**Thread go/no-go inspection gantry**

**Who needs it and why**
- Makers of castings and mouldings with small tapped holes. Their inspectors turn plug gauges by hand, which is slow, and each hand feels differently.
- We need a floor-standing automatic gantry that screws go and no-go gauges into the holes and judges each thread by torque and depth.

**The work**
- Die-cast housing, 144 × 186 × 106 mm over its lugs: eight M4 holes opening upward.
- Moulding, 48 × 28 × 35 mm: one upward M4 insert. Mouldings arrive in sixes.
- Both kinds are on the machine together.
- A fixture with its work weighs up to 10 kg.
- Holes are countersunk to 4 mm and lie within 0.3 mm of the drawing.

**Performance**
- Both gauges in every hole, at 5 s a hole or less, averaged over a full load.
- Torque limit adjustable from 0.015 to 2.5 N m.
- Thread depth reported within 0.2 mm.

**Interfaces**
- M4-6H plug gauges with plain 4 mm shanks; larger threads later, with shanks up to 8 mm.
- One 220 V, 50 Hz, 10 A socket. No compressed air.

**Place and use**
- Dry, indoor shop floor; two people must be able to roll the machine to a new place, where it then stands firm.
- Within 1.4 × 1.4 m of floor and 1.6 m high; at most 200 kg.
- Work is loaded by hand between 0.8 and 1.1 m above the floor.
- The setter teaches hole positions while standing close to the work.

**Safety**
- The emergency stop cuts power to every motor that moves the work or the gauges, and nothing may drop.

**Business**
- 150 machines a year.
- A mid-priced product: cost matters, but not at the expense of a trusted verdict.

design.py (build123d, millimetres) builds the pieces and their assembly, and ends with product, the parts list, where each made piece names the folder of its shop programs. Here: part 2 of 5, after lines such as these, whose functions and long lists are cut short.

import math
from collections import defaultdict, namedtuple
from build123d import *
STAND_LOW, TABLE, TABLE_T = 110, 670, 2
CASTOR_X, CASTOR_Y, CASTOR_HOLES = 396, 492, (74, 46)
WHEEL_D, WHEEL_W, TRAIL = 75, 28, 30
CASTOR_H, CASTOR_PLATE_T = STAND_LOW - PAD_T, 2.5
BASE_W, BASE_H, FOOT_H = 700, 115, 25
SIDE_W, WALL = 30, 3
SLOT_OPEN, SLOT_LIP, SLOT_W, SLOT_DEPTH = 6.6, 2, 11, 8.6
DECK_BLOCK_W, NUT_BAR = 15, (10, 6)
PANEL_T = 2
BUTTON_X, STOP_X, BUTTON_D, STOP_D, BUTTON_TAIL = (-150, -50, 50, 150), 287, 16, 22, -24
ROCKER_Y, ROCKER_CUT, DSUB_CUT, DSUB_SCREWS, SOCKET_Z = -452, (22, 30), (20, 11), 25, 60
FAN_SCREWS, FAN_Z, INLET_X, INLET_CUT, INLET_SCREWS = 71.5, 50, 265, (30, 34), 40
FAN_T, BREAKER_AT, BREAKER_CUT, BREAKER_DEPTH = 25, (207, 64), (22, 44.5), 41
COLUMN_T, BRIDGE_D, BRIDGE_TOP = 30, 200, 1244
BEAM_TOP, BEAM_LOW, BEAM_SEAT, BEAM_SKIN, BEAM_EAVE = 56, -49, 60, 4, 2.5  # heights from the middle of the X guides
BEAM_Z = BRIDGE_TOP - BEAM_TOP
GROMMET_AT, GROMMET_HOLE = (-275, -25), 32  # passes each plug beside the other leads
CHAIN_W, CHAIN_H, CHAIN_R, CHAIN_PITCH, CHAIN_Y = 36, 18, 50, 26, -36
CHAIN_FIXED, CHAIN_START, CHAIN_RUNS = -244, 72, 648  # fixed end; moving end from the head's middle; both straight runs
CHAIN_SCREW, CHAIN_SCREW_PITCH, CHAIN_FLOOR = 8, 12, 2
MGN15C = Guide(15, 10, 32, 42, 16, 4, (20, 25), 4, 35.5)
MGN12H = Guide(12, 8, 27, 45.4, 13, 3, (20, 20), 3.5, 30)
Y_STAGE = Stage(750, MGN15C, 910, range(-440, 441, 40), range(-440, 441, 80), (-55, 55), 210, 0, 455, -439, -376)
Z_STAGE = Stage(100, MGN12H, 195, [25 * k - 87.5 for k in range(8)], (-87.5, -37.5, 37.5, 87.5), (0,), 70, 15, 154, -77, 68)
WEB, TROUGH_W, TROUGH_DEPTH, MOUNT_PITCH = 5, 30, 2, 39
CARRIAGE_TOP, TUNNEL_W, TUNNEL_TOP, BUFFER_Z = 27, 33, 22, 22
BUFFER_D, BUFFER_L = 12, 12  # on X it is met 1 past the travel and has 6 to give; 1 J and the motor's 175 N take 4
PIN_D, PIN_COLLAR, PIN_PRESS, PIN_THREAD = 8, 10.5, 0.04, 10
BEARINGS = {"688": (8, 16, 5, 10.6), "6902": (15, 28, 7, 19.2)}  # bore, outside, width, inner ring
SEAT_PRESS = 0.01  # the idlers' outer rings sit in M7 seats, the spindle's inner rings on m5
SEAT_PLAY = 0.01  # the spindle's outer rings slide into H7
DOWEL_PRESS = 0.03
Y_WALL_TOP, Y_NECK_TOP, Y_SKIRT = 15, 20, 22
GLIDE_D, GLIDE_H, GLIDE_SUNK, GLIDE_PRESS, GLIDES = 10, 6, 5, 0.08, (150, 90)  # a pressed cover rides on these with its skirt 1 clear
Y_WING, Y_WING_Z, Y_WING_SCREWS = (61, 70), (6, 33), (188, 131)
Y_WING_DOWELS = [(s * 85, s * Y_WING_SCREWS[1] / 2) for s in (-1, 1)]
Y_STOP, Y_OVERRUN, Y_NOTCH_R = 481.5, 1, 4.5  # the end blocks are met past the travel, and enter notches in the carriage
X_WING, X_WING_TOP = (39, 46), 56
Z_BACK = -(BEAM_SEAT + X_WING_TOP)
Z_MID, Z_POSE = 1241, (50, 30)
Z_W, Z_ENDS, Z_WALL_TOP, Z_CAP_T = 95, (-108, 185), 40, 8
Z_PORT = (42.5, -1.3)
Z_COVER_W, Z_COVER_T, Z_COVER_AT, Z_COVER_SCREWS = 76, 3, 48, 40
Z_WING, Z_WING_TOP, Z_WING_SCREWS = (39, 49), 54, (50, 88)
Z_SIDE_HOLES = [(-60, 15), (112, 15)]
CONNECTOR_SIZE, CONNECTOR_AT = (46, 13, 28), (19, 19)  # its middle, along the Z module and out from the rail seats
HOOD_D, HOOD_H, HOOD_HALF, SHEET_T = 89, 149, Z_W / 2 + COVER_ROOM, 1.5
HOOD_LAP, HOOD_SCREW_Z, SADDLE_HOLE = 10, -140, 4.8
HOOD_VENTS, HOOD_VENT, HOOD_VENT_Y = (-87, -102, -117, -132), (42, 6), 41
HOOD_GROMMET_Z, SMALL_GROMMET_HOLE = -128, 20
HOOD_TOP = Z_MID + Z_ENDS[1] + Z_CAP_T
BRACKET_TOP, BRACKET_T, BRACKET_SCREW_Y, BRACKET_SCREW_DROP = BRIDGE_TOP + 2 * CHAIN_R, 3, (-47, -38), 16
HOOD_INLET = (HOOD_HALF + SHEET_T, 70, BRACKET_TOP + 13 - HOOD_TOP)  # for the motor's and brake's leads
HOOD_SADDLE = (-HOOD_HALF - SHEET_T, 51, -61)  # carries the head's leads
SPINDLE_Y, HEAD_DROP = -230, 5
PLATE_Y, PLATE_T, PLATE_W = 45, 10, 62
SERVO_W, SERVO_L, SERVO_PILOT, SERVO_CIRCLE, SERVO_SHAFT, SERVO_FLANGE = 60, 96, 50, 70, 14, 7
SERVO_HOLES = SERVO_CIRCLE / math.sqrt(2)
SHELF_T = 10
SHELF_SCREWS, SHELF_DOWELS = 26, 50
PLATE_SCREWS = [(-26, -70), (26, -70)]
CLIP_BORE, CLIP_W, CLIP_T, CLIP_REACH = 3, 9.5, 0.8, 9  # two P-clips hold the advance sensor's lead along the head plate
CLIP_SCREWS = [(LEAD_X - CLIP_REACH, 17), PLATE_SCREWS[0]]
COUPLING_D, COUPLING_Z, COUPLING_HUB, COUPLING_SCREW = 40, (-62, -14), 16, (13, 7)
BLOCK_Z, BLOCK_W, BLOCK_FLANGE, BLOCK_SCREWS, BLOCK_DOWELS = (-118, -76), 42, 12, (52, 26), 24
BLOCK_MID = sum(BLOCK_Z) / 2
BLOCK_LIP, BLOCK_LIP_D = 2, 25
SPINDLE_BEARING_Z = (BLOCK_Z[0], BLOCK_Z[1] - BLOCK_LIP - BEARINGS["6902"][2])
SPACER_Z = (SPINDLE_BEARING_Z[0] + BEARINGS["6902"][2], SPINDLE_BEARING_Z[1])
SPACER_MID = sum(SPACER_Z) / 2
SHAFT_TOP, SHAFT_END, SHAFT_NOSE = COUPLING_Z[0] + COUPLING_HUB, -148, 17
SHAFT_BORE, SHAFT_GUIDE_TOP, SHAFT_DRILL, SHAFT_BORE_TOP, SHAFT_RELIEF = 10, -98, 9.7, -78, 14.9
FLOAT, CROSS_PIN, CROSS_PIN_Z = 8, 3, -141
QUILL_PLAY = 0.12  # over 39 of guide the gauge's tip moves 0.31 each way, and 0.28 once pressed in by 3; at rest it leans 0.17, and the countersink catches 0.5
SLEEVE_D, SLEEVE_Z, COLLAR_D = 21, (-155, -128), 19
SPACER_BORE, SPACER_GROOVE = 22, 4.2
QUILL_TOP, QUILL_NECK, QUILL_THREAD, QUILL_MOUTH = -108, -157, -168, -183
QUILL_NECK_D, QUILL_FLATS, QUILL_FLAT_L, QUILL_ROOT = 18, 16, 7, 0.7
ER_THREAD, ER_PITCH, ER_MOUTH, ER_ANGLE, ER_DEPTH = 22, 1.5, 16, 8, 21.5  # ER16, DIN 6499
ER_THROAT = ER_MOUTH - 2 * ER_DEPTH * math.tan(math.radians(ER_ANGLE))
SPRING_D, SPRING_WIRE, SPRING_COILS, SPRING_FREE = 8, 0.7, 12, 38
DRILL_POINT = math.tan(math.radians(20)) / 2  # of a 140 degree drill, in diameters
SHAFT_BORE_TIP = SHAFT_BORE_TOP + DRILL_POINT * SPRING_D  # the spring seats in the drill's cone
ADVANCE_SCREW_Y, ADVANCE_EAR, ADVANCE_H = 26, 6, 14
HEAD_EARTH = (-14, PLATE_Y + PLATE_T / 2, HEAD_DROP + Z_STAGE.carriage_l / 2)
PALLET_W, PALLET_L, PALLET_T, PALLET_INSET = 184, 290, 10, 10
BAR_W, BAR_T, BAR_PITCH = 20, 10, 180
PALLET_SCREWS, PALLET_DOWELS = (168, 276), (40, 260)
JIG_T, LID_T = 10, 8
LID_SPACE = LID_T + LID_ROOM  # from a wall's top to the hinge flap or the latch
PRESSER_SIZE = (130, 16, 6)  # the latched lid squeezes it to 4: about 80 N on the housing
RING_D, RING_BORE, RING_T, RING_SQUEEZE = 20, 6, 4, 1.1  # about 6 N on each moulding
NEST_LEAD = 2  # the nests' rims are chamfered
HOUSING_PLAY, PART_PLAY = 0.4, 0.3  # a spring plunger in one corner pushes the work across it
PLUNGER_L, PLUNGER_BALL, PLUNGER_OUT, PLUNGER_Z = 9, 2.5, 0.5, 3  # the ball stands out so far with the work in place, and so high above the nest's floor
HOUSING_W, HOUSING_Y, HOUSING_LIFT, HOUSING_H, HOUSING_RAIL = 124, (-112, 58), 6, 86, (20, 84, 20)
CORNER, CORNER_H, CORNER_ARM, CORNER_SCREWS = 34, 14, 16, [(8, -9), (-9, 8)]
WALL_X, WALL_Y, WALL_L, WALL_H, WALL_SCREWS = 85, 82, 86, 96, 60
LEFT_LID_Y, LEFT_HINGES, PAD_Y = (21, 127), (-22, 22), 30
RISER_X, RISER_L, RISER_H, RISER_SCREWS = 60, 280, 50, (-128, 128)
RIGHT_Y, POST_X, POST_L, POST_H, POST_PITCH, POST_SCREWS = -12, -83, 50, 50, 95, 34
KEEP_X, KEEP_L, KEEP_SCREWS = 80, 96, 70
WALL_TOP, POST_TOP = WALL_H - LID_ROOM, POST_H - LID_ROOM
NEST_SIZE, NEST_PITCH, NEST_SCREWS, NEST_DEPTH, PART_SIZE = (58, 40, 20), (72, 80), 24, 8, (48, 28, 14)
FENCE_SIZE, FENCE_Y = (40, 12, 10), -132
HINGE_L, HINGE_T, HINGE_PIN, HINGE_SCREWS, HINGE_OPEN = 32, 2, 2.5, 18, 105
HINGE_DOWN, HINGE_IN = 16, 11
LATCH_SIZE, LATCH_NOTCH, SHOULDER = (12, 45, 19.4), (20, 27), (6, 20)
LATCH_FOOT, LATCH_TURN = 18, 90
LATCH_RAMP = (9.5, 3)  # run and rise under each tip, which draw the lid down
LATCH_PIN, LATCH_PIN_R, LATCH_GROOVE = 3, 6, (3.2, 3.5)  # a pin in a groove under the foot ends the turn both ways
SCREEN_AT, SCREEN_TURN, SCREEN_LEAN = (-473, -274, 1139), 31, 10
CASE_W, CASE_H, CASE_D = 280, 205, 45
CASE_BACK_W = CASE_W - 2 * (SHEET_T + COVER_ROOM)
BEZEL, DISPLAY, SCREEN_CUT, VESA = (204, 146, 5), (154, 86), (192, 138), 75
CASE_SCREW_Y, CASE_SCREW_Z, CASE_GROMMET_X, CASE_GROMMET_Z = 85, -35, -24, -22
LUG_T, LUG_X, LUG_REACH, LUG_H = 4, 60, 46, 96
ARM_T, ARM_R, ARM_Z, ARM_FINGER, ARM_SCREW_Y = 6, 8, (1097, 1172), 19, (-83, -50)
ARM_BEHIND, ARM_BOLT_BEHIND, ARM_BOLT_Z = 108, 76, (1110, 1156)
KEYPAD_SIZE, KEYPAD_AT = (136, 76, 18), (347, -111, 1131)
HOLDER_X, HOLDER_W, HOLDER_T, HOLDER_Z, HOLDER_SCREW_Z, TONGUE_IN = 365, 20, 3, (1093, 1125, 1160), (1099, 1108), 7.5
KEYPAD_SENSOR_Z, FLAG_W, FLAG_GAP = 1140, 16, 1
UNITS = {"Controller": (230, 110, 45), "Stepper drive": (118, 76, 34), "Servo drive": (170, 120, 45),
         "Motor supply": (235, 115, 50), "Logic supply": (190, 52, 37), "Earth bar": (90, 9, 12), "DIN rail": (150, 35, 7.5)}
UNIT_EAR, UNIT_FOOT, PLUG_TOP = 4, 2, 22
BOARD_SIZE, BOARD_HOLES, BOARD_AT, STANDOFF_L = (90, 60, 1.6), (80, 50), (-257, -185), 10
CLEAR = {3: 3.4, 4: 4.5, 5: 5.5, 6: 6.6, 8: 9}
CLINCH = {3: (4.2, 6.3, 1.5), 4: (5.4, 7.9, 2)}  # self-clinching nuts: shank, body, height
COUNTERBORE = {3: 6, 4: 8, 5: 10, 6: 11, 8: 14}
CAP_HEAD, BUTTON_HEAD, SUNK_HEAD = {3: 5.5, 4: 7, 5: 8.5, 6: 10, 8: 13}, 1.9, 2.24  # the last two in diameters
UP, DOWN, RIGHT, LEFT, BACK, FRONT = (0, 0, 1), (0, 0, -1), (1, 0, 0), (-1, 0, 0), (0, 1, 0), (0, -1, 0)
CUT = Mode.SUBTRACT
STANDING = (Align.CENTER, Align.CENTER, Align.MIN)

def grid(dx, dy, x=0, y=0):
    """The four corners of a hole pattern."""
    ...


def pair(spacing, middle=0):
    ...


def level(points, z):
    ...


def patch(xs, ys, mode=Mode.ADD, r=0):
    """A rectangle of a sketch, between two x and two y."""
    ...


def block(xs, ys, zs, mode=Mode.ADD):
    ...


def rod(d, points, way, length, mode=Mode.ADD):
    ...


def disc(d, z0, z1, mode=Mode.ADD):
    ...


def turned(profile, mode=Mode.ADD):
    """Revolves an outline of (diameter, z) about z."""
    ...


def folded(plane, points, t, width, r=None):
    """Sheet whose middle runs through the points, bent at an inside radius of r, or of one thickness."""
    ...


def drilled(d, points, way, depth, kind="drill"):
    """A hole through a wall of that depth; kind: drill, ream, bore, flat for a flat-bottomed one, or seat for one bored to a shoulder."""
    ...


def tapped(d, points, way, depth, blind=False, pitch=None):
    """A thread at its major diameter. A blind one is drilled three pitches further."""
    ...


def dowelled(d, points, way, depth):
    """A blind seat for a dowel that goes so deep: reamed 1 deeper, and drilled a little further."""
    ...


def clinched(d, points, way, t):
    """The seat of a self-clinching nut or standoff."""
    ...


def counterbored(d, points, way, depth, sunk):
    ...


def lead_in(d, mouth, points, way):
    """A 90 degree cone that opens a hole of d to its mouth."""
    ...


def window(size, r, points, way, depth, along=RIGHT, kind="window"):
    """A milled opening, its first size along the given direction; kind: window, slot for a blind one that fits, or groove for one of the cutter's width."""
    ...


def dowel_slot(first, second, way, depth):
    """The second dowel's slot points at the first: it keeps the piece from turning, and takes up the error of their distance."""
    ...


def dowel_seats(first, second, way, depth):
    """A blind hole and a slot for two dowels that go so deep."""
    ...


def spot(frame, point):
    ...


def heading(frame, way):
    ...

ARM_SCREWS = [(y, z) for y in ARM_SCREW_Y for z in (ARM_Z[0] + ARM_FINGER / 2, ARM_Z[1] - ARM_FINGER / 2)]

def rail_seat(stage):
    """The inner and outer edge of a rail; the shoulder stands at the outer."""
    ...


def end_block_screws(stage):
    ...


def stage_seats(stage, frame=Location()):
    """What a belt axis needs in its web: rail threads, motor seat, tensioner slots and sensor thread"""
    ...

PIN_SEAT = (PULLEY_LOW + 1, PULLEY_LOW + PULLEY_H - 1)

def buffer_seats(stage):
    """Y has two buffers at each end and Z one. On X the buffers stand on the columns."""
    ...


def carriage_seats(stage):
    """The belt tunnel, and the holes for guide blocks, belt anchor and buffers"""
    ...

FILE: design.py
def make_y_carriage():
    length = pair(Y_STAGE.carriage_l)
    with BuildPart() as carriage:
        block(length, pair(104), (MGN15C.height, CARRIAGE_TOP))
        block(length, pair(2 * Y_WING[0]), (MGN15C.height, Y_NECK_TOP))
        for s in (-1, 1):
            block(length, [s * y for y in Y_WING], Y_WING_Z)
        with BuildSketch():  # notches for the buffers and end blocks
            for (x, y, _), end in buffer_seats(Y_STAGE):
                patch((x, end * Y_STAGE.carriage_l), pair(BUFFER_D + 2 * Y_NOTCH_R, y), r=Y_NOTCH_R)
        extrude(amount=CARRIAGE_TOP, mode=CUT)
        carriage_seats(Y_STAGE)
        tapped(4, level(grid(*Y_WING_SCREWS), Y_WING_Z[1]), DOWN, 12, True)
        dowelled(4 - DOWEL_PRESS, level(Y_WING_DOWELS, Y_WING_Z[1]), DOWN, 8)
        drilled(GLIDE_D, level(grid(*GLIDES), CARRIAGE_TOP), DOWN, GLIDE_SUNK, "seat")
    return carriage.part


def make_cover_glide():
    with BuildPart() as glide:
        disc(GLIDE_D + GLIDE_PRESS, 0, GLIDE_H)
        chamfer(glide.edges().filter_by(GeomType.CIRCLE), 0.8)
    return glide.part


# ---------------------------------------------------------------- Z modules
Z_MOUNTS = grid(sum(X_WING), MOUNT_PITCH, BEAM_Z - Z_MID)
Z_DOWELS = [(x, 0) for x in pair(sum(X_WING), BEAM_Z - Z_MID)]
Z_COVER_HOLES = grid(Z_ENDS[1] - Z_ENDS[0] + Z_CAP_T, Z_COVER_SCREWS, sum(Z_ENDS) / 2)


def make_z_body():
    half = Z_W / 2
    with BuildPart() as body:
        with BuildSketch(Plane.YZ.offset(Z_ENDS[0])):
            patch(pair(Z_W), (-WEB, 0))
            patch(pair(TROUGH_W), (-TROUGH_DEPTH, 0), CUT)
            for s in (-1, 1):
                patch((s * rail_seat(Z_STAGE)[1], s * half), (0, 2.2))
                patch((s * (half - WALL), s * half), (0, Z_WALL_TOP), r=1.2)
                patch((s * (half - 1), s * half), (23, 27), CUT)
        extrude(amount=Z_ENDS[1] - Z_ENDS[0])
        stage_seats(Z_STAGE)
        drilled(CLEAR[4], level(Z_MOUNTS, 0), DOWN, WEB)
        drilled(4, level(Z_DOWELS[:1], -TROUGH_DEPTH), DOWN, WEB - TROUGH_DEPTH, "ream")
        dowel_slot(*level(Z_DOWELS, -TROUGH_DEPTH), DOWN, WEB - TROUGH_DEPTH)
        drilled(CLEAR[4], [(x, -half, z) for x, z in Z_SIDE_HOLES], BACK, WALL)
        tapped(3, [(x, half, Z_PORT[1]) for x in pair(14, CONNECTOR_AT[0])], FRONT, 6, True)
        tapped(4, level(end_block_screws(Z_STAGE), 0), DOWN, WEB)
        for x, way in zip(Z_ENDS, (RIGHT, LEFT)):
            tapped(3, [(x, y, Z_PORT[1]) for y in pair(2 * Z_PORT[0])], way, 10, True)
        for s in (-1, 1):
            tapped(3, [(HOOD_TOP + HOOD_SCREW_Z - Z_MID, s * half, Z_PORT[1])], (0, -s, 0), 6, True)
    return body.part


def make_z_cap():
    with BuildPart() as cap:
        with BuildSketch() as outline:
            patch(pair(Z_W), (-WEB, Z_COVER_AT))
            fillet(outline.vertices().group_by(Axis.Y)[-1], 9)
        extrude(amount=Z_CAP_T)
        drilled(CLEAR[3], [(x, Z_PORT[1], Z_CAP_T) for x in pair(2 * Z_PORT[0])], DOWN, Z_CAP_T)
        tapped(3, [(x, Z_COVER_AT, Z_CAP_T / 2) for x in pair(Z_COVER_SCREWS)], FRONT, 9, True)
    return cap.part


def make_z_cover():
    with BuildPart() as cover:
        with BuildSketch():
            patch((Z_ENDS[0] - Z_CAP_T, Z_ENDS[1] + Z_CAP_T), pair(Z_COVER_W), r=1)
        extrude(amount=Z_COVER_T)
        drilled(CLEAR[3], level(Z_COVER_HOLES, Z_COVER_T), DOWN, Z_COVER_T)
    return cover.part


def make_z_carriage():
    length, inside = pair(Z_STAGE.carriage_l), Z_W / 2 - WALL - 1
    with BuildPart() as carriage:
        block(length, pair(2 * inside), (MGN12H.height, CARRIAGE_TOP))
        for s in (-1, 1):
            block(length, (s * Z_WING[0], s * inside), (CARRIAGE_TOP, Z_WING_TOP))
            block(length, [s * y for y in Z_WING], (Z_WALL_TOP + 1, Z_WING_TOP))
        carriage_seats(Z_STAGE)
        tapped(4, level(grid(*Z_WING_SCREWS), Z_WING_TOP), DOWN, 8, True)
        dowelled(4 - DOWEL_PRESS, [(0, y, Z_WING_TOP) for y in pair(Z_WING_SCREWS[1])], DOWN, 6)
    return carriage.part


def bracket_screws(out):
    """The chain bracket's screws, so far out from the inside of the motor cover."""
    return [(HOOD_HALF + out, y - Z_BACK, BRACKET_TOP - BRACKET_SCREW_DROP - HOOD_TOP) for y in BRACKET_SCREW_Y]


def make_z_motor_cover():
    """The origin is on the top rear edge of the Z module."""
    t, side, back = SHEET_T, HOOD_HALF + SHEET_T / 2, HOOD_D - SHEET_T / 2
    with BuildPart() as hood:
        folded(Plane.XY.offset(-HOOD_H), [(-side, -HOOD_LAP), (-side, back), (side, back), (side, -HOOD_LAP)], t, HOOD_H - 2 * t)
        folded(Plane.YZ.offset(2 * t - HOOD_HALF), [(back, -20), (back, t / 2), (-HOOD_LAP, t / 2)], t, 2 * HOOD_HALF - 4 * t)
        block(pair(2 * (HOOD_HALF + t)), (-HOOD_LAP, HOOD_D - 3 * t), (0, t))
        for s in (-1, 1):
            block((s * HOOD_HALF, s * (HOOD_HALF + t)), (-HOOD_LAP, HOOD_D - 3 * t), (-10, -0.4))
            drilled(CLEAR[3], [(s * (HOOD_HALF + t), -WEB - Z_PORT[1], HOOD_SCREW_Z)], (-s, 0, 0), t)
        with BuildSketch(Plane.YZ):
            with Locations(*[(HOOD_VENT_Y, z) for z in HOOD_VENTS]):
                SlotOverall(*HOOD_VENT)
        extrude(amount=Z_W, both=True, mode=CUT)
        drilled(SMALL_GROMMET_HOLE, [HOOD_INLET], LEFT, t)
        drilled(SADDLE_HOLE, [HOOD_SADDLE], RIGHT, t)
        drilled(SMALL_GROMMET_HOLE, [(0, HOOD_D, HOOD_GROMMET_Z)], FRONT, t)
        drilled(CLEAR[3], [(x, -WEB - Z_PORT[1], t) for x in pair(2 * Z_PORT[0])], DOWN, t)
        clinched(3, bracket_screws(t), LEFT, t)
    return hood.part


def make_chain_bracket():
    t, reach = BRACKET_T, CHAIN_START + CHAIN_SCREW - HOOD_HALF - SHEET_T
    with BuildPart() as bracket:
        folded(Plane.XZ.offset(-CHAIN_W / 2), [(t / 2, -BRACKET_SCREW_DROP - 7), (t / 2, -t / 2), (reach + 8, -t / 2)], t, CHAIN_W)
        drilled(CLEAR[3], [(0, y - CHAIN_Y, -BRACKET_SCREW_DROP) for y in BRACKET_SCREW_Y], RIGHT, t)
        tapped(3, [(reach, y, 0) for y in pair(CHAIN_SCREW_PITCH)], DOWN, t)
    return bracket.part


# ---------------------------------------------------------------- gauging head
HEAD_SCREWS = grid(Z_WING_SCREWS[1], Z_WING_SCREWS[0], 0, HEAD_DROP)


def make_head_plate():
    back = PLATE_Y + PLATE_T
    with BuildPart() as plate:
        with BuildSketch(Plane.XZ.offset(-back)) as outline:
            patch(pair(2 * Z_WING[1]), pair(Z_STAGE.carriage_l, HEAD_DROP))
            patch(pair(PLATE_W), (BLOCK_Z[0], 0))
            fillet([v for v in outline.vertices() if abs(v.X) < Z_WING[0] and v.Y > BLOCK_Z[1]], 6.5)
        extrude(amount=PLATE_T)
        counterbored(4, [(x, PLATE_Y, z) for x, z in HEAD_SCREWS], BACK, PLATE_T, 4.5)
        counterbored(5, [(x, back, -SHELF_T / 2) for x in pair(SHELF_SCREWS)], FRONT, PLATE_T, 5.5)
        tapped(4, [(x, PLATE_Y, z) for x, z in grid(*BLOCK_SCREWS, 0, BLOCK_MID)], BACK, PLATE_T)
        drilled(4 - DOWEL_PRESS, [(x, PLATE_Y, BLOCK_MID) for x in pair(BLOCK_DOWELS)], BACK, PLATE_T, "ream")
        tapped(4, [HEAD_EARTH], DOWN, 8, True)
        drilled(4 - DOWEL_PRESS, [(x, PLATE_Y, -SHELF_T / 2) for x in pair(SHELF_DOWELS)], BACK, PLATE_T, "ream")
        dowel_seats(*[(x, back, HEAD_DROP) for x in pair(Z_WING_SCREWS[1])], FRONT, 5)
        tapped(3, [(x, PLATE_Y, z) for x, z in (CLIP_SCREWS[0], *PLATE_SCREWS)], BACK, PLATE_T)
    return plate.part


def make_motor_shelf():
    with BuildPart() as shelf:
        with BuildSketch() as outline:
            patch(pair(PLATE_W), (-PLATE_W / 2, PLATE_Y))
            chamfer(outline.vertices().group_by(Axis.Y)[0], 4)
        extrude(amount=-SHELF_T)
        drilled(SERVO_PILOT + 0.05, [(0, 0, 0)], DOWN, SHELF_T, "bore")  # 60 mm servo flange
        lead_in(SERVO_PILOT + 0.05, SERVO_PILOT + 1.05, [(0, 0, 0)], DOWN)
        tapped(5, level(grid(SERVO_HOLES, SERVO_HOLES), 0), DOWN, SHELF_T)
        tapped(5, [(x, PLATE_Y, -SHELF_T / 2) for x in pair(SHELF_SCREWS)], FRONT, 13, True)
        dowel_seats(*[(x, PLATE_Y, -SHELF_T / 2) for x in pair(SHELF_DOWELS)], FRONT, 9)
    return shelf.part


def make_bearing_block():
    seat, height = BEARINGS["6902"][1] + SEAT_PLAY, BLOCK_Z[1] - BLOCK_Z[0]
    with BuildPart() as housing:
        with BuildSketch(Plane.XY.offset(BLOCK_Z[0])) as outline:
            patch(pair(BLOCK_W), (-BLOCK_W / 2, PLATE_Y))
            fillet(outline.vertices().group_by(Axis.Y)[0], 10)
            patch(pair(PLATE_W), (PLATE_Y - BLOCK_FLANGE, PLATE_Y))
        extrude(amount=height)
        drilled(seat, [(0, 0, BLOCK_Z[0])], UP, height - BLOCK_LIP, "seat")  # both 6902 seats in one pass, up to the lip
        lead_in(seat, seat + 1, [(0, 0, BLOCK_Z[0])], UP)
        drilled(BLOCK_LIP_D, [(0, 0, BLOCK_Z[1])], DOWN, BLOCK_LIP, "bore")
        drilled(CLEAR[4], [(x, PLATE_Y, z) for x, z in grid(*BLOCK_SCREWS, 0, BLOCK_MID)], FRONT, BLOCK_FLANGE)
        dowel_seats(*[(x, PLATE_Y, BLOCK_MID) for x in pair(BLOCK_DOWELS)], FRONT, 9)
        tapped(4, [(0, -BLOCK_W / 2, SPACER_MID)], BACK, (BLOCK_W - seat) / 2 + 0.5)  # locks the spacer between the outer rings
        tapped(3, [(0, ADVANCE_SCREW_Y, BLOCK_Z[0])], UP, 8, True)
    return housing.part


def make_bearing_spacer():
    seat = BEARINGS["6902"][1]
    half, d = SPACER_Z[1] - SPACER_MID, seat - 0.1
    with BuildPart() as spacer:
        disc(d, -half, half)
        chamfer(spacer.edges().filter_by(GeomType.CIRCLE), 0.5)
        disc(d, *pair(SPACER_GROOVE), CUT)
        disc(seat - 2, *pair(SPACER_GROOVE))
        disc(SPACER_BORE, -half, half, CUT)
    return spacer.part


def make_spindle_shaft():
    bore, _, width, _ = BEARINGS["6902"]
    step = COUPLING_Z[0] - 1
    with BuildPart() as shaft:
        turned([(0, SHAFT_TOP), (SERVO_SHAFT - 1, SHAFT_TOP), (SERVO_SHAFT, SHAFT_TOP - 0.5), (SERVO_SHAFT, step), (SHAFT_RELIEF, step - 0.45),
                (SHAFT_RELIEF, BLOCK_Z[0]), (SHAFT_NOSE - 0.1, BLOCK_Z[0]), (SHAFT_NOSE - 0.1, SHAFT_END + 0.5), (SHAFT_NOSE - 1.1, SHAFT_END),
                (SHAFT_BORE + 1, SHAFT_END), (SHAFT_BORE, SHAFT_END + 0.5), (SHAFT_BORE, SHAFT_GUIDE_TOP), (SHAFT_DRILL, SHAFT_GUIDE_TOP),
                (SHAFT_DRILL, SHAFT_BORE_TIP - DRILL_POINT * SHAFT_DRILL), (0, SHAFT_BORE_TIP)])
        for z in SPINDLE_BEARING_Z:  # only the two journals are tight
            turned([(SERVO_SHAFT, z), (bore + SEAT_PRESS, z), (bore + SEAT_PRESS, z + width), (SERVO_SHAFT, z + width)])
        slot = CROSS_PIN + 0.1
        for s in (-1, 1):  # the cross pin drives and slides here
            window((FLOAT + slot, slot), slot / 2, [(s * SHAFT_NOSE / 2, 0, CROSS_PIN_Z + FLOAT / 2)], (-s, 0, 0), 4.5, UP)
    return shaft.part


def shaft_sleeve(z0, z1):
    with BuildPart() as sleeve:
        disc(COLLAR_D, z0, z1)
        disc(BEARINGS["6902"][0] + 0.1, z0, z1, CUT)
        chamfer(sleeve.edges().filter_by(GeomType.CIRCLE), 0.3)
    return sleeve.part


def make_shaft_collar():
    return shaft_sleeve(BLOCK_Z[1] - BLOCK_LIP, COUPLING_Z[0])


def make_inner_spacer():  # faced to one length with the bearing spacer, so that the balls carry no preload
    return shaft_sleeve(*SPACER_Z)


def make_float_sleeve():
    with BuildPart() as sleeve:
        disc(SLEEVE_D, *SLEEVE_Z)
        disc(SHAFT_NOSE, *SLEEVE_Z, CUT)
        chamfer(sleeve.edges().filter_by(GeomType.CIRCLE), 0.4)
        drilled(CROSS_PIN - DOWEL_PRESS, [(SLEEVE_D / 2, 0, CROSS_PIN_Z)], LEFT, SLEEVE_D, "ream")
    return sleeve.part


def make_quill():
    shank, throat = SHAFT_BORE - QUILL_PLAY, QUILL_MOUTH + ER_DEPTH
    with BuildPart() as quill:
        turned([(0, QUILL_TOP), (shank - 1, QUILL_TOP), (shank, QUILL_TOP - 0.5), (shank, QUILL_NECK + QUILL_ROOT), (shank + 2 * QUILL_ROOT, QUILL_NECK),
                (QUILL_NECK_D, QUILL_NECK), (QUILL_NECK_D, QUILL_THREAD + 2), (ER_THREAD, QUILL_THREAD), (ER_THREAD, QUILL_MOUTH + 1), (ER_THREAD - 2, QUILL_MOUTH),
                (ER_MOUTH, QUILL_MOUTH), (ER_THROAT, throat), (ER_THROAT, throat + 0.5), (0, throat + 0.5)])
        for s in (-1, 1):  # spanner flats
            block(pair(ER_THREAD), (s * QUILL_FLATS / 2, s * ER_THREAD), (QUILL_NECK - QUILL_FLAT_L, QUILL_NECK), CUT)
        drilled(CROSS_PIN + 0.1, [(shank / 2, 0, CROSS_PIN_Z)], LEFT, shank)
    return quill.part


def make_float_spring():
    """The coil is drawn as the tube that it fills"""
    with BuildPart() as spring:
        disc(SPRING_D, 0, SHAFT_BORE_TOP - QUILL_TOP)
        disc(SPRING_D - 2 * SPRING_WIRE, 0, SHAFT_BORE_TOP - QUILL_TOP, CUT)
    return spring.part


# ---------------------------------------------------------------- fixtures
PALLET_BOLTS = grid(Y_WING_SCREWS[1], Y_WING_SCREWS[0], -PALLET_INSET)
PALLET_PINS = [(-y - PALLET_INSET, x) for x, y in Y_WING_DOWELS]
DOWEL_PLACES = [(x, y) for x, y in grid(*PALLET_DOWELS) if x > 0]  # both on the right, so that a fixture fits one way only
CORNER_FRAMES = [Pos(x, y) * Rot(0, 0, turn) for (x, y), turn in
                 zip(grid(HOUSING_W + HOUSING_PLAY, HOUSING_Y[1] - HOUSING_Y[0] + HOUSING_PLAY, HOUSING_PLAY / 2, (sum(HOUSING_Y) - HOUSING_PLAY) / 2),
                     (180, 270, 0, 90))]
CORNER_BOLTS = [spot(frame, p)[:2] for frame in CORNER_FRAMES for p in level(CORNER_SCREWS, 0)]
WALL_BOLTS = grid(2 * WALL_X, WALL_SCREWS, 0, WALL_Y)
RISER_BOLTS = [(x, y) for x in pair(2 * RISER_X) for y in RISER_SCREWS]
POST_Y = [RIGHT_Y + k * POST_PITCH for k in (-1, 0, 1)]
POST_BOLTS = [(POST_X, y) for m in POST_Y for y in pair(POST_SCREWS, m)] + [(KEEP_X, y) for y in pair(KEEP_SCREWS, RIGHT_Y)]
NEST_PLACES = [(x, RIGHT_Y + k * NEST_PITCH[1]) for x in pair(NEST_PITCH[0]) for k in (-1, 0, 1)]
NEST_BOLTS = [(x, y) for m, y in NEST_PLACES for x in pair(NEST_SCREWS, m)]
FENCE_PLACES = [(x, FENCE_Y) for x in pair(NEST_PITCH[0])]
FENCE_BOLTS = [(x, y) for m, y in FENCE_PLACES for x in pair(NEST_SCREWS, m)]


def make_pallet_bar():
    with BuildPart() as bar:
        Box(2 * Y_WING[1], BAR_W, BAR_T, align=STANDING)
        for along in (Y_WING_SCREWS[0] / 2, Y_WING_DOWELS[1][0]):  # screws and dowel pass through to the carriage
            drilled(CLEAR[4], [(x, along - BAR_PITCH / 2, BAR_T) for x in pair(Y_WING_SCREWS[1])], DOWN, BAR_T)
    return bar.part


def fixture_blank():
    with BuildSketch() as outline:
        RectangleRounded(PALLET_W, PALLET_L, 3)
    extrude(outline.sketch, -PALLET_T)


def pallet_seats():
    counterbored(5, level(grid(*PALLET_SCREWS), 0), DOWN, PALLET_T, 5.5)
    dowel_seats(*level(DOWEL_PLACES, -PALLET_T), UP, 6)


def make_pallet():
    with BuildPart() as pallet:
        fixture_blank()
        counterbored(4, level(PALLET_BOLTS, 0), DOWN, PALLET_T, 5)
        tapped(5, level(grid(*PALLET_SCREWS), 0), DOWN, PALLET_T)
        drilled(4 - DOWEL_PRESS, level(grid(*PALLET_DOWELS), 0), DOWN, PALLET_T, "ream")
        dowel_seats(*level(PALLET_PINS, -PALLET_T), UP, 6)
    return pallet.part


def make_housing_plate():
    with BuildPart() as plate:
        fixture_blank()
        pallet_seats()
        tapped(4, level(CORNER_BOLTS, 0), DOWN, PALLET_T)
        counterbored(5, level(WALL_BOLTS, -PALLET_T), UP, PALLET_T, 5.5)
    return plate.part


def nest_pocket(xs, ys, r, floor, top):
    """A pocket whose rim opens at 45 degrees."""
    with BuildSketch(Plane.XY.offset(top - NEST_LEAD)) as seat:
        patch(xs, ys, r=r)
    extrude(seat.sketch, floor + NEST_LEAD - top, mode=CUT)
    extrude(seat.sketch, NEST_LEAD, taper=-45, mode=CUT)


CORNER_POCKET = ((-CORNER, 0), (-CORNER, 0), 4.5)
PART_POCKET = (pair(PART_SIZE[0] + PART_PLAY, PART_PLAY / 2), pair(PART_SIZE[1] + PART_PLAY, PART_PLAY / 2), 4.5)


def plunger_frame(x, y, floor):
    """Where a spring plunger's ball meets the work, whose corner at x, y is rounded to 5; z points diagonally out of the nest."""
    inset = 5 * (1 - math.sqrt(0.5))
    return Plane((x - inset, y - inset, floor + PLUNGER_Z), z_dir=(1, 1, 0)).location


CORNER_PLUNGER = plunger_frame(-HOUSING_PLAY, -HOUSING_PLAY, HOUSING_LIFT)
PART_PLUNGER = plunger_frame(PART_SIZE[0] / 2, PART_SIZE[1] / 2, NEST_SIZE[2] - NEST_DEPTH)


def plunger_seat(frame, bore=0):
    """A thread through a nest's corner; bore: the length of the clearance hole that leads to it."""
    inward = heading(frame, DOWN)
    tapped(4, [spot(frame, (0, 0, PLUNGER_L))], inward, PLUNGER_L)
    if bore:
        drilled(CLEAR[4], [spot(frame, (0, 0, PLUNGER_L + bore))], inward, bore)


def make_corner_nest():
    """The work's corner lies at the origin."""
    with BuildPart() as nest:
        with BuildSketch():
            patch((CORNER_ARM - CORNER, CORNER_ARM), (CORNER_ARM - CORNER, CORNER_ARM), r=3)
        extrude(amount=CORNER_H)
        nest_pocket(*CORNER_POCKET, HOUSING_LIFT, CORNER_H)
        counterbored(4, level(CORNER_SCREWS, CORNER_H), DOWN, CORNER_H, 6)
        plunger_seat(CORNER_PLUNGER, 15.5)  # all four nests are alike; one takes the plunger
    return nest.part


def jig_wall(length, height, bolts, openings):
    """An upright plate along y, bolted from below. openings: (y, z, width, height)."""
    with BuildSketch(Plane.YZ) as outline:
        patch(pair(length), (0, height))
        for y, z, w, h in openings:
            patch(pair(w, y), pair(h, z), CUT, 6.5)
    extrude(outline.sketch, JIG_T / 2, both=True)
    tapped(5, [(0, y, 0) for y in bolts], UP, 9, True)


def hinge_threads(middles, height):
    tapped(3, [(JIG_T / 2, y, height + LID_SPACE - HINGE_DOWN) for m in middles for y in pair(HINGE_SCREWS, m)], LEFT, JIG_T)


def latch_seat(height):
    tapped(5, [(0, 0, height)], DOWN, 11, True)
    dowelled(LATCH_PIN - DOWEL_PRESS, [(0, LATCH_PIN_R, height)], DOWN, 7)


def make_hinge_wall():
    with BuildPart() as wall:
        jig_wall(WALL_L, WALL_TOP, pair(WALL_SCREWS), [(0, 44, 52, 52)])
        hinge_threads(LEFT_HINGES, WALL_TOP)
    return wall.part


def make_latch_wall():
    with BuildPart() as wall:
        jig_wall(WALL_L, WALL_TOP, pair(WALL_SCREWS), [(0, 44, 52, 52)])
        latch_seat(WALL_TOP)
    return wall.part


def lid_blank(xs, ys, latch, hinges):
    """A lid that is hinged along xs[1] and notched at xs[0] for its turn latch."""
    way = math.copysign(1, xs[1] - xs[0])
    with BuildSketch() as outline:
        patch((xs[0], xs[1] - way / 2), ys, r=4)
        patch(pair(2 * LATCH_NOTCH[1], latch[0]), pair(LATCH_NOTCH[0], latch[1]), CUT, 2)
    extrude(outline.sketch, LID_T)
    tapped(3, [(xs[1] - way * HINGE_IN, y, LID_T) for m in hinges for y in pair(HINGE_SCREWS, m)], DOWN, LID_T)


def make_housing_lid():
    with BuildPart() as lid:
        lid_blank(pair(2 * WALL_X + JIG_T), LEFT_LID_Y, (-WALL_X, WALL_Y), [WALL_Y + y for y in LEFT_HINGES])
    return lid.part


def make_presser():
    """Soft self-adhesive silicone foam, 40 kPa at a third of squeeze, drawn at its free thickness."""
    with BuildPart() as presser:
        with BuildSketch():
            RectangleRounded(*PRESSER_SIZE[:2], 2)
        extrude(amount=-PRESSER_SIZE[2])
    return presser.part


def make_presser_ring():
    """Firm self-adhesive silicone foam, 100 kPa at a third of squeeze, drawn at its free thickness."""
    with BuildPart() as presser:
        disc(RING_D, -RING_T, 0)
        disc(RING_BORE, -RING_T, 0, CUT)
    return presser.part


def make_riser_plate():
    with BuildPart() as plate:
        fixture_blank()
        pallet_seats()
        counterbored(5, level(RISER_BOLTS, -PALLET_T), UP, PALLET_T, 5.5)
    return plate.part


def make_riser():
    with BuildPart() as riser:
        jig_wall(RISER_L, RISER_H, RISER_SCREWS, [(y, RISER_H / 2, 36, 24) for y in (-88, 0, 88)])
        tapped(5, [(0, y, RISER_H) for y in RISER_SCREWS], DOWN, 9, True)
    return riser.part


def make_nest_plate():
    with BuildPart() as plate:
        fixture_blank()
        counterbored(5, level(RISER_BOLTS, 0), DOWN, PALLET_T, 5.5)
        tapped(4, level(NEST_BOLTS + FENCE_BOLTS, 0), DOWN, PALLET_T)
        drilled(COUNTERBORE[5], level(grid(*PALLET_SCREWS), 0), DOWN, PALLET_T, "flat")  # the pallet's screws and their driver pass here
        counterbored(5, level(POST_BOLTS, -PALLET_T), UP, PALLET_T, 5.5)
    return plate.part


def make_hinge_post():
    with BuildPart() as post:
        jig_wall(POST_L, POST_TOP, pair(POST_SCREWS), [(0, 22, 15, 26)])
        hinge_threads([0], POST_TOP)
    return post.part


def make_latch_post():
    with BuildPart() as post:
        jig_wall(KEEP_L, POST_TOP, pair(KEEP_SCREWS), [(0, 23, 32, 16)])
        latch_seat(POST_TOP)
    return post.part


def make_part_nest():
    floor = NEST_SIZE[2] - NEST_DEPTH
    with BuildPart() as nest:
        with BuildSketch():
            RectangleRounded(*NEST_SIZE[:2], 3)
        extrude(amount=NEST_SIZE[2])
        nest_pocket(*PART_POCKET, floor, NEST_SIZE[2])
        block(pair(14), pair(NEST_SIZE[1]), (floor, NEST_SIZE[2]), CUT)  # finger gaps
        counterbored(4, [(x, 0, floor) for x in pair(NEST_SCREWS)], DOWN, floor, 4.5)
        plunger_seat(PART_PLUNGER)
    return nest.part


def make_nest_fence():
    with BuildPart() as fence:
        with BuildSketch():
            RectangleRounded(*FENCE_SIZE[:2], 2)
        extrude(amount=FENCE_SIZE[2])
        counterbored(4, [(x, 0, FENCE_SIZE[2]) for x in pair(NEST_SCREWS)], DOWN, FENCE_SIZE[2], 4.5)
    return fence.part


def make_nest_lid():
    with BuildPart() as lid:
        lid_blank((KEEP_X + JIG_T / 2, POST_X - JIG_T / 2), pair(2 * POST_PITCH + POST_L, RIGHT_Y), (KEEP_X, RIGHT_Y), POST_Y)
        drilled(8, level(NEST_PLACES, LID_T), DOWN, LID_T)
    return lid.part


def make_turn_latch():
    (width, length, height), (run, rise) = LATCH_SIZE, LATCH_RAMP
    with BuildPart() as latch:
        with BuildSketch(Plane.XY.offset(LID_SPACE)):
            RectangleRounded(width, length, 2)
        extrude(amount=height - LID_SPACE)
        with BuildSketch(Plane.YZ):
            Polygon((length / 2 - run, LID_SPACE), (length / 2, LID_SPACE), (length / 2, LID_SPACE + rise), align=None)
            mirror(about=Plane.YZ)
        extrude(amount=width, both=True, mode=CUT)
        disc(LATCH_FOOT, 0, LID_SPACE)
        with BuildSketch():
            with BuildLine(mode=Mode.PRIVATE):
                sweep_of_pin = CenterArc((0, 0), LATCH_PIN_R, 90 - LATCH_TURN, LATCH_TURN)
            SlotArc(sweep_of_pin, LATCH_GROOVE[0])
        extrude(amount=LATCH_GROOVE[1], mode=CUT)
        drilled(SHOULDER[0] + 0.1, [(0, 0, 0)], UP, height)
    return latch.part


# ---------------------------------------------------------------- screen and keypad mounts
SCREEN_PLAN = Pos(*SCREEN_AT[:2]) * Rot(0, 0, SCREEN_TURN)

SCREEN_FRAME = SCREEN_PLAN * Pos(0, 0, SCREEN_AT[2]) * Rot(90 - SCREEN_LEAN, 0, 0)
ARM_FRAME = Pos(-BASE_W / 2 - COLUMN_T, 0, ARM_Z[0])


def arm_bolts(frame, x):
    """The two bolts between the screen's lug and its arm, seen from a frame, at x along the screen."""
    return [spot(frame.inverse() * SCREEN_PLAN, (x, ARM_BOLT_BEHIND, z)) for z in ARM_BOLT_Z]


def make_screen_case():
    t = SHEET_T
    x, y = (CASE_W - t) / 2, (CASE_H - t) / 2
    with BuildPart() as case:
        folded(Plane.XZ.offset(3 * t - CASE_H / 2), [(-x, -CASE_D), (-x, -t / 2), (x, -t / 2), (x, -CASE_D)], t, CASE_H - 6 * t)
        folded(Plane.YZ.offset(3 * t - CASE_W / 2), [(-y, -CASE_D), (-y, -t / 2), (y, -t / 2), (y, -CASE_D)], t, CASE_W - 6 * t)
        for s in (-1, 1):  # the flanges close the corners
            block(pair(CASE_W), pair(t, s * y), (-CASE_D, -3 * t))
            block(pair(t, s * x), pair(CASE_H - 2 * t - 1), (-CASE_D, -3 * t))
            drilled(CLEAR[3], [(s * CASE_W / 2, v, CASE_SCREW_Z) for v in pair(2 * CASE_SCREW_Y)], (-s, 0, 0), t)
        with BuildSketch():
            RectangleRounded(*SCREEN_CUT, 1)
        extrude(amount=-t, mode=CUT)
        drilled(SMALL_GROMMET_HOLE, [(CASE_GROMMET_X, -CASE_H / 2, CASE_GROMMET_Z)], BACK, t)
    return case.part


def make_screen_back():
    t, height = SHEET_T, CASE_H - 2 * SHEET_T - 1
    x, z = (CASE_BACK_W - t) / 2, t / 2 - CASE_D
    with BuildPart() as back:
        folded(Plane.XZ.offset(-height / 2), [(-x, CASE_SCREW_Z + 7), (-x, z), (x, z), (x, CASE_SCREW_Z + 7)], t, height)
        for s in (-1, 1):
            clinched(3, [(s * (x + t / 2), v, CASE_SCREW_Z) for v in pair(2 * CASE_SCREW_Y)], (-s, 0, 0), t)
        drilled(CLEAR[4], level(grid(VESA, VESA), -CASE_D), UP, t)  # VESA 75
    return back.part


def make_screen_lug():
    z, x = -CASE_D - LUG_T / 2, LUG_X + LUG_T / 2
    with BuildPart() as lug:
        folded(Plane.XZ.offset(-LUG_H / 2), [(-LUG_H / 2, z), (x, z), (x, -CASE_D - LUG_REACH)], LUG_T, LUG_H)
        drilled(CLEAR[4], level(grid(VESA, VESA), -CASE_D), DOWN, LUG_T)
        drilled(CLEAR[6], arm_bolts(SCREEN_FRAME, LUG_X - 0.01), RIGHT, LUG_T + 0.02)
    return lug.part


def make_screen_arm():
    plan, x = ARM_FRAME.inverse() * SCREEN_PLAN, LUG_X + LUG_T + ARM_T / 2
    knee, tip = spot(plan, (x, ARM_BEHIND, 0))[:2], spot(plan, (x, ARM_BOLT_BEHIND - 12, 0))[:2]
    root = (-ARM_T / 2, knee[1] + (-ARM_T / 2 - knee[0]) * math.tan(math.radians(SCREEN_TURN)))
    height = ARM_Z[1] - ARM_Z[0]
    with BuildPart() as arm:
        folded(Plane.XY, [(-ARM_T / 2, ARM_SCREW_Y[1] + 10), root, knee, tip], ARM_T, height, ARM_R)
        with Locations(Pos(*knee) * Rot(0, 0, SCREEN_TURN)):  # leaves two fingers
            block((24, 200), (-20, 100), (ARM_FINGER, height - ARM_FINGER), CUT)
        drilled(CLEAR[5], [(0, y, z - ARM_Z[0]) for y, z in ARM_SCREWS], LEFT, ARM_T)
        tapped(6, arm_bolts(ARM_FRAME, LUG_X + LUG_T - 0.01), heading(plan, RIGHT), ARM_T + 0.02)
    return arm.part


def make_keypad_holder():
    t, (low, step, high) = HOLDER_T, (z - HOLDER_Z[0] for z in HOLDER_Z)
    out = KEYPAD_AT[1] + BRIDGE_D / 2 - TONGUE_IN
    with BuildPart() as holder:
        folded(Plane.YZ.offset(-HOLDER_W / 2), [(-t / 2, low), (-t / 2, step), (out, step), (out, high)], t, HOLDER_W)
        drilled(CLEAR[3], [(0, 0, z - HOLDER_Z[0]) for z in HOLDER_SCREW_Z], FRONT, t)
        chamfer(holder.edges().filter_by(Axis.Y).group_by(Axis.Z)[-1], 4)
    return holder.part


def make_keypad_flag():  # the inductive sensor's target on the keypad's plastic back
    with BuildPart() as flag:
        with BuildSketch():
            RectangleRounded(FLAG_W, FLAG_W, 2)
        extrude(amount=SHEET_T)
    return flag.part


# ---------------------------------------------------------------- standard parts
def hexagon(across, z0, z1, mode=Mode.ADD):
    with BuildSketch(Plane.XY.offset(z0)) as outline:
        RegularPolygon(across / 2, 6, major_radius=False)
    extrude(outline.sketch, z1 - z0, mode=mode)


def shank(d, length):
    return [(0, -length), (0.76 * d, -length), (d, 0.12 * d - length)]


def make_cap_screw(d, length):
    with BuildPart() as screw:
        turned([*shank(d, length), (d, 0), (CAP_HEAD[d], 0), (CAP_HEAD[d], d), (0, d)])
        hexagon({3: 2.5, 4: 3, 5: 4, 6: 5, 8: 6}[d], 0.45 * d, d, CUT)
    return screw.part


def make_button_screw(d, length):
    head = BUTTON_HEAD * d
    with BuildPart() as screw:
        turned([*shank(d, length), (d, 0), (head, 0), (head, 0.08 * d), (0.8 * head, 0.33 * d), (0.45 * head, 0.55 * d), (0, 0.55 * d)])
        hexagon({3: 2, 4: 2.5, 5: 3, 6: 4}[d], 0.2 * d, d, CUT)
    return screw.part


def make_sunk_screw(d, length):
    with BuildPart() as screw:
        turned([*shank(d, length), (d, (1 - SUNK_HEAD) * d / 2), (SUNK_HEAD * d, 0), (0, 0)])
        hexagon({3: 2, 4: 2.5}[d], -0.44 * d, 0, CUT)
    return screw.part


def make_set_screw(d, length):
    with BuildPart() as screw:
        turned([*shank(d, length), (d, 0), (0, 0)])
        hexagon(d / 2, -d / 2, 0, CUT)
    return screw.part


def make_dowel(d, length):
    with BuildPart() as pin:
        disc(d, 0, length)
        chamfer(pin.edges().filter_by(GeomType.CIRCLE), 0.1 * d)
    return pin.part


def make_cross_pin():
    return make_dowel(CROSS_PIN, 20)


def nut(d, across, height):
    with BuildPart() as body:
        hexagon(across, 0, height)
        disc(d, 0, height, CUT)
    return body.part


def ring(bore, outside, height):
    with BuildPart() as body:
        disc(outside, 0, height)
        disc(bore, 0, height, CUT)
    return body.part


def make_foot_nut():
    return nut(12, 18, 10.8)


def make_sensor_nut():
    return nut(8, 13, 4)


def make_earth_nut():
    return nut(4, 7, 3.2)


def make_fan_nut():
    return make_earth_nut()


def make_slot_nut():
    with BuildPart() as slot_nut:
        block(pair(16), pair(NUT_BAR[0]), (-SLOT_LIP - NUT_BAR[1], -SLOT_LIP))
        disc(4, -SLOT_DEPTH, 0, CUT)
    return slot_nut.part


def make_button_nut():
    return nut(BUTTON_D, 19, 3)


def make_stop_nut():
    return nut(STOP_D, 25, 3)


def make_wave_washer():
    return ring(6.4, 12, 0.5)


def make_toothed_washer():
    return ring(4.3, 8, 0.5)


def make_deck_washer():
    return ring(5.3, 10, 0.6)


def make_idler_spacer():
    return ring(PIN_D + 0.1, 10, PIN_SEAT[1] - PIN_SEAT[0] - 2 * BEARINGS["688"][2])


def make_standoff():
    return ring(3, CLINCH[3][0], STANDOFF_L)


def clinch_nut(d):
    neck, outside, height = CLINCH[d]
    with BuildPart() as body:
        turned([(d, -0.9), (neck, -0.9), (neck, 0), (outside, 0), (outside, height), (d, height)])
    return body.part


def make_clinch_nut_m3():
    return clinch_nut(3)


def make_clinch_nut_m4():
    return clinch_nut(4)


def make_earth_stud():
    with BuildPart() as stud:
        disc(4, 0, 12)
    return stud.part


def make_earth_lug():
    with BuildPart() as lug:
        disc(9, 0, 1)
        block(pair(4), (0, 16), (0, 1))
        block(pair(4), (8, 16), (0, 4))
        disc(4.3, 0, 1, CUT)
    return lug.part


def bearing_ring(number, outer):
    """Balls, cage and shields are drawn as part of the outer ring"""
    bore, outside, width, split = BEARINGS[number]
    return ring(split + 0.2, outside, width) if outer else ring(bore, split, width)


def make_idler_bearing_inner():
    return bearing_ring("688", False)


def make_idler_bearing_outer():
    return bearing_ring("688", True)


def make_spindle_bearing_inner():
    return bearing_ring("6902", False)


def make_spindle_bearing_outer():
    return bearing_ring("6902", True)


def make_shoulder_screw():
    d, length = SHOULDER
    with BuildPart() as screw:
        turned([*shank(5, 9.5), (5, 0), (d, 0), (d, length), (10, length), (10, length + 4.5), (0, length + 4.5)])
        hexagon(3, length + 2, length + 4.5, CUT)
    return screw.part


def grommet(hole, wall):
    with BuildPart() as body:
        turned([(hole - 4, 1.5), (hole + 4, 1.5), (hole + 4, 0), (hole, 0), (hole, -wall), (hole + 3, -wall),
                (hole, -wall - 1.5), (hole - 4, -wall - 1.5)])
    return body.part


def make_beam_grommet():
    return grommet(GROMMET_HOLE, BEAM_SKIN)


def make_cover_grommet():
    return grommet(SMALL_GROMMET_HOLE, SHEET_T)


def make_cable_saddle():
    with BuildPart() as saddle:
        with BuildSketch(Plane.XZ):
            patch(pair(25), (0, 18), r=3)
            patch(pair(22), (3, 16.5), CUT, 1.5)
        extrude(amount=3.5, both=True)
        turned([(0, 0), (SADDLE_HOLE, 0), (SADDLE_HOLE, -SHEET_T), (SADDLE_HOLE + 0.8, -SHEET_T), (3, -8), (0, -8)])
        block(pair(2.4), pair(8), (-8, 0), CUT)  # lets the barbs close
    return saddle.part


def make_cable_clip():
    """The origin is under its screw; the two layers of its ear are drawn as one"""
    with BuildPart() as clip:
        with BuildSketch(Plane.XZ):
            patch((-CLIP_W / 2, CLIP_REACH), (0, 2 * CLIP_T))
            with Locations((CLIP_REACH, CLIP_T + CLIP_BORE / 2)):
                Circle(CLIP_BORE / 2 + CLIP_T)
                Circle(CLIP_BORE / 2, mode=CUT)
        extrude(amount=CLIP_W / 2, both=True)
        rod(CLEAR[3], [(0, 0, 0)], UP, 2 * CLIP_T, CUT)
    return clip.part


# ---------------------------------------------------------------- bought units: stand and base
def make_castor_plate():
    """The castor's pieces have their origin on the floor, under the swivel."""
    under = CASTOR_H - CASTOR_PLATE_T
    with BuildPart() as plate:
        with BuildSketch(Plane.XY.offset(under)):
            RectangleRounded(94, 64, 8)
            with GridLocations(*CASTOR_HOLES, 2, 2):
                Circle(CLEAR[6] / 2, mode=CUT)
        extrude(amount=CASTOR_PLATE_T)
        disc(52, under - 8, under)
    return plate.part


def make_castor_fork():
    axle, crown = WHEEL_D / 2, CASTOR_H - CASTOR_PLATE_T - 8
    with BuildPart() as fork:
        with BuildSketch(Plane.YZ):
            Polygon((24, crown - 5), (-44, crown - 5), (-50, 66), (-TRAIL - 10, axle - 3), (-TRAIL + 8, axle - 7), (20, 62), align=None)
            with Locations((-TRAIL, axle)):
                Circle(11)
        extrude(amount=WHEEL_W / 2 + 5, both=True)
        block(pair(WHEEL_W + 5), (-60, 30), (0, crown - 8), CUT)
        disc(54, crown - 6, crown)
        rod(8, [(-WHEEL_W / 2 - 5, -TRAIL, axle)], RIGHT, WHEEL_W + 10)
        for s in (-1, 1):
            rod(14, [(s * (WHEEL_W / 2 + 0.3), -TRAIL, axle)], (s, 0, 0), 9)
    return fork.part


def make_castor_wheel():
    with BuildPart() as wheel:
        rod(WHEEL_D, [(-WHEEL_W / 2, -TRAIL, WHEEL_D / 2)], RIGHT, WHEEL_W)
        fillet(wheel.edges().filter_by(GeomType.CIRCLE), 8)
        rod(8.1, [(-WHEEL_W / 2, -TRAIL, WHEEL_D / 2)], RIGHT, WHEEL_W, CUT)
    return wheel.part


def make_braked_castor_fork():
    with BuildPart() as fork:
        add(make_castor_fork())
        folded(Plane.YZ.offset(-17), [(-40, 85), (-56, 85), (-76, 70), (-92, 62), (-100, 64)], 2.5, 34)  # the pedal is drawn as one with the fork
    return fork.part


def make_levelling_foot():
    with BuildPart() as foot:
        turned([(0, 0), (78, 0), (80, 3), (80, 10), (68, 20), (36, 28), (0, 28)])
    return foot.part


def make_levelling_stem():
    with BuildPart() as stem:
        disc(34, 28, 31)
        disc(12, 31, STAND_LOW + 30)
    return stem.part


def make_machine_foot():
    with BuildPart() as foot:
        turned([(0, -FOOT_H), (34, -FOOT_H), (40, 0), (8, 0), (8, 12), (0, 12)])
        disc(8, -FOOT_H, 10 - FOOT_H, CUT)
    return foot.part


def make_button():
    with BuildPart() as button:
        turned([(0, BUTTON_TAIL), (12, BUTTON_TAIL), (12, -14), (BUTTON_D, -14), (BUTTON_D, 0), (20, 0), (18, 2), (15, 2), (15, 0), (0, 0)])
    return button.part


def make_green_cap():
    with BuildPart() as cap:
        disc(15, 0, 2.5)
        fillet(cap.edges().sort_by(Axis.Z)[-1], 1)
    return cap.part


def make_red_cap():
    return make_green_cap()


def make_stop_switch():
    with BuildPart() as switch:
        turned([(0, BUTTON_TAIL), (18, BUTTON_TAIL), (18, -14), (STOP_D, -14), (STOP_D, 0), (30, 0), (30, 9), (16.1, 9), (16.1, -4), (0, -4)])
    return switch.part


def make_stop_mushroom():
    with BuildPart() as head:
        turned([(0, 0), (16, 0), (16, 13), (40, 13), (40, 19), (35, 22), (20, 24), (19, 23), (0, 23)])
    return head.part


def make_rocker_switch():
    with BuildPart() as switch:
        block(*(pair(size - 0.2) for size in ROCKER_CUT), (-24, 0))
        block(pair(26), pair(34), (0, 2))
        block(pair(8), pair(ROCKER_CUT[1] + 1), (-WALL - 2, -WALL))  # spring catches
        with BuildSketch(Plane.YZ):
            Polygon((-13, 2), (13, 2), (13, 4), (0, 5), (-13, 9), align=None)
        extrude(amount=9, both=True)
    return switch.part


def make_dsub_socket():
    with BuildPart() as socket:
        with BuildSketch():
            RectangleRounded(31, 12.5, 1)
            with GridLocations(DSUB_SCREWS, 0, 2, 1):
                Circle(1.6, mode=CUT)
        extrude(amount=1)
        with BuildSketch():
            RectangleRounded(19, 10, 4.5)
        extrude(amount=-SIDE_W - 4)  # the moulded back reaches through the base side
        with BuildSketch() as shell:
            Trapezoid(17, 8, 80, rotation=180)
            fillet(shell.vertices(), 2)
        extrude(amount=7)
    return socket.part


def make_jack_post():
    with BuildPart() as post:
        hexagon(5, 0, 5)
        disc(3, -5, 0)
        disc(2.5, 1, 5, CUT)
    return post.part


def make_dsub_plug():
    with BuildPart() as plug:
        with BuildSketch(Plane.XZ):
            Polygon((-16, 6), (16, 6), (16, 14), (9, 16), (9, 38), (-9, 38), (-9, 16), (-16, 14), align=None)
        extrude(amount=7.5, both=True)
        turned([(0, 38), (13, 38), (9, 54), (0, 54)])
        with BuildSketch() as shell:
            Trapezoid(17, 8, 80, rotation=180)
            fillet(shell.vertices(), 2)
        extrude(amount=7, mode=CUT)
        rod(2.5, [(x, 0, 2.5) for x in pair(DSUB_SCREWS)], UP, 4)
        rod(5.5, [(x, 0, 14) for x in pair(DSUB_SCREWS)], UP, 24)  # thumb screws
    return plug.part


def make_mains_inlet():
    with BuildPart() as inlet:
        with BuildSketch():
            RectangleRounded(INLET_CUT[0] - 0.6, INLET_CUT[1] - 0.6, 2)
        extrude(amount=-42)
        block(pair(50), pair(38), (0, 3))
        block(pair(24), (-4, 12), (-14, 3), CUT)
        for x, y in ((-7, 2), (0, 6), (7, 2)):
            block(pair(2, x), pair(4, y), (-14, -1))
        rod(CLEAR[3], [(x, 0, 0) for x in pair(INLET_SCREWS)], UP, 3, CUT)
    return inlet.part


def make_breaker():
    width, height = BREAKER_CUT
    with BuildPart() as breaker:
        block(pair(width - 0.2), pair(height - 0.2), (-BREAKER_DEPTH, 0))
        block(pair(width + 3), pair(height + 9.5), (0, 2.5))
        block(pair(8), pair(height + 1), (-PANEL_T - 2, -PANEL_T))  # spring catches
        block(pair(17), pair(30), (2.5, 8))
    return breaker.part


def make_fan():
    with BuildPart() as fan:
        with BuildSketch():
            RectangleRounded(80, 80, 4)
            Circle(38, mode=CUT)
            Circle(16)
            with PolarLocations(27, 7):
                Rectangle(26, 9, rotation=20)
            with GridLocations(FAN_SCREWS, FAN_SCREWS, 2, 2):
                Circle(CLEAR[4] / 2, mode=CUT)
        extrude(amount=FAN_T)
    return fan.part


def tray_unit(name, plugs, fins):
    """A cased unit on a foot plate, with a row of keyed plug-in terminals along its +y side"""
    length, width, height = UNITS[name]
    with BuildPart() as unit:
        Box(length, width, UNIT_FOOT, align=STANDING)
        block(pair(length - 20), (-width / 2, width / 2 - 14), (0, height))
        for k in range(plugs):
            block(pair((length - 24) / plugs - 2, plug_x(name, k, plugs)), (width / 2 - 14, width / 2), (0, PLUG_TOP))
        for k in range(fins):
            block(pair(length - 40), pair(3, 8 * k + 10 - width / 2), (height - 3, height), CUT)
        rod(CLEAR[4], [(x, 0, 0) for x in pair(length - 2 * UNIT_EAR)], UP, UNIT_FOOT, CUT)
    return unit.part


def plug_x(name, k, plugs):
    return (UNITS[name][0] - 24) * ((k + 0.5) / plugs - 0.5)


PLUGS = {"Controller": 18, "Stepper drive": 3, "Servo drive": 4, "Motor supply": 8, "Logic supply": 5, "Earth bar": 8}


def make_controller():
    with BuildPart() as controller:
        add(tray_unit("Controller", PLUGS["Controller"], 0))
        split(bisect_by=Plane.XZ, keep=Keep.BOTTOM)
        mirror(about=Plane.XZ)
    return controller.part


def make_stepper_drive():
    return tray_unit("Stepper drive", PLUGS["Stepper drive"], 6)


def make_servo_drive():
    return tray_unit("Servo drive", PLUGS["Servo drive"], 11)


def make_motor_supply():
    return tray_unit("Motor supply", PLUGS["Motor supply"], 10)


def make_logic_supply():
    return tray_unit("Logic supply", PLUGS["Logic supply"], 3)


def make_earth_bar():
    (length, width, height), ways = UNITS["Earth bar"], PLUGS["Earth bar"]
    with BuildPart() as bar:
        Box(length, width, UNIT_FOOT, align=STANDING)
        block(pair(length - 20), pair(width), (0, height))
        rod(4, [(plug_x("Earth bar", k, ways), 0, height) for k in range(ways)], DOWN, 2, CUT)
        rod(CLEAR[4], [(x, 0, 0) for x in pair(length - 2 * UNIT_EAR)], UP, UNIT_FOOT, CUT)
    return bar.part


def make_din_rail():  # EN 60715, 35 x 7.5
    length, width, height = UNITS["DIN rail"]
    with BuildPart() as rail:
        block(pair(length), pair(27), (0, height))
        block(pair(length), pair(width), (height - 1, height))
        block(pair(length), pair(25), (1, height), CUT)
        rod(CLEAR[4], [(x, 0, 0) for x in pair(length - 2 * UNIT_EAR)], UP, 1, CUT)
    return rail.part


RAIL_DEVICES = {"Safety relay": (44, 36, 52), "Terminal block": (5, 38, 40), "Contactor": (-39, 45, 52)}  # place, width, shoulder


def rail_device(name):
    _, width, shoulder = RAIL_DEVICES[name]
    _, rail_w, rail_h = UNITS["DIN rail"]
    with BuildPart() as device:
        block(pair(width), pair(80), (rail_h - 3, shoulder))
        block(pair(width), pair(44), (shoulder, shoulder + 16))
        block(pair(width), pair(rail_w), (rail_h - 1, rail_h), CUT)
        block(pair(width), pair(rail_w - 1), (0, rail_h), CUT)
    return device.part


def make_safety_relay():
    return rail_device("Safety relay")


def make_terminal_block():
    return rail_device("Terminal block")


def make_contactor():
    return rail_device("Contactor")


def make_brake_board():
    with BuildPart() as board:
        with BuildSketch():
            Rectangle(*BOARD_SIZE[:2])
            with GridLocations(*BOARD_HOLES, 2, 2):
                Circle(1.6, mode=CUT)
        extrude(amount=BOARD_SIZE[2])
    return board.part


# ---------------------------------------------------------------- bought units: axes
def rail_section(guide, play=0):
    with BuildSketch(Plane.YZ) as section:
        patch(pair(guide.rail_w + 2 * play), (0, guide.rail_h + play))
        for s in (-1, 1):
            patch((s * (guide.rail_w / 2 - 1 + play), s * guide.rail_w), pair(2 - 2 * play, guide.rail_h - 2.5), CUT)
    return section.sketch
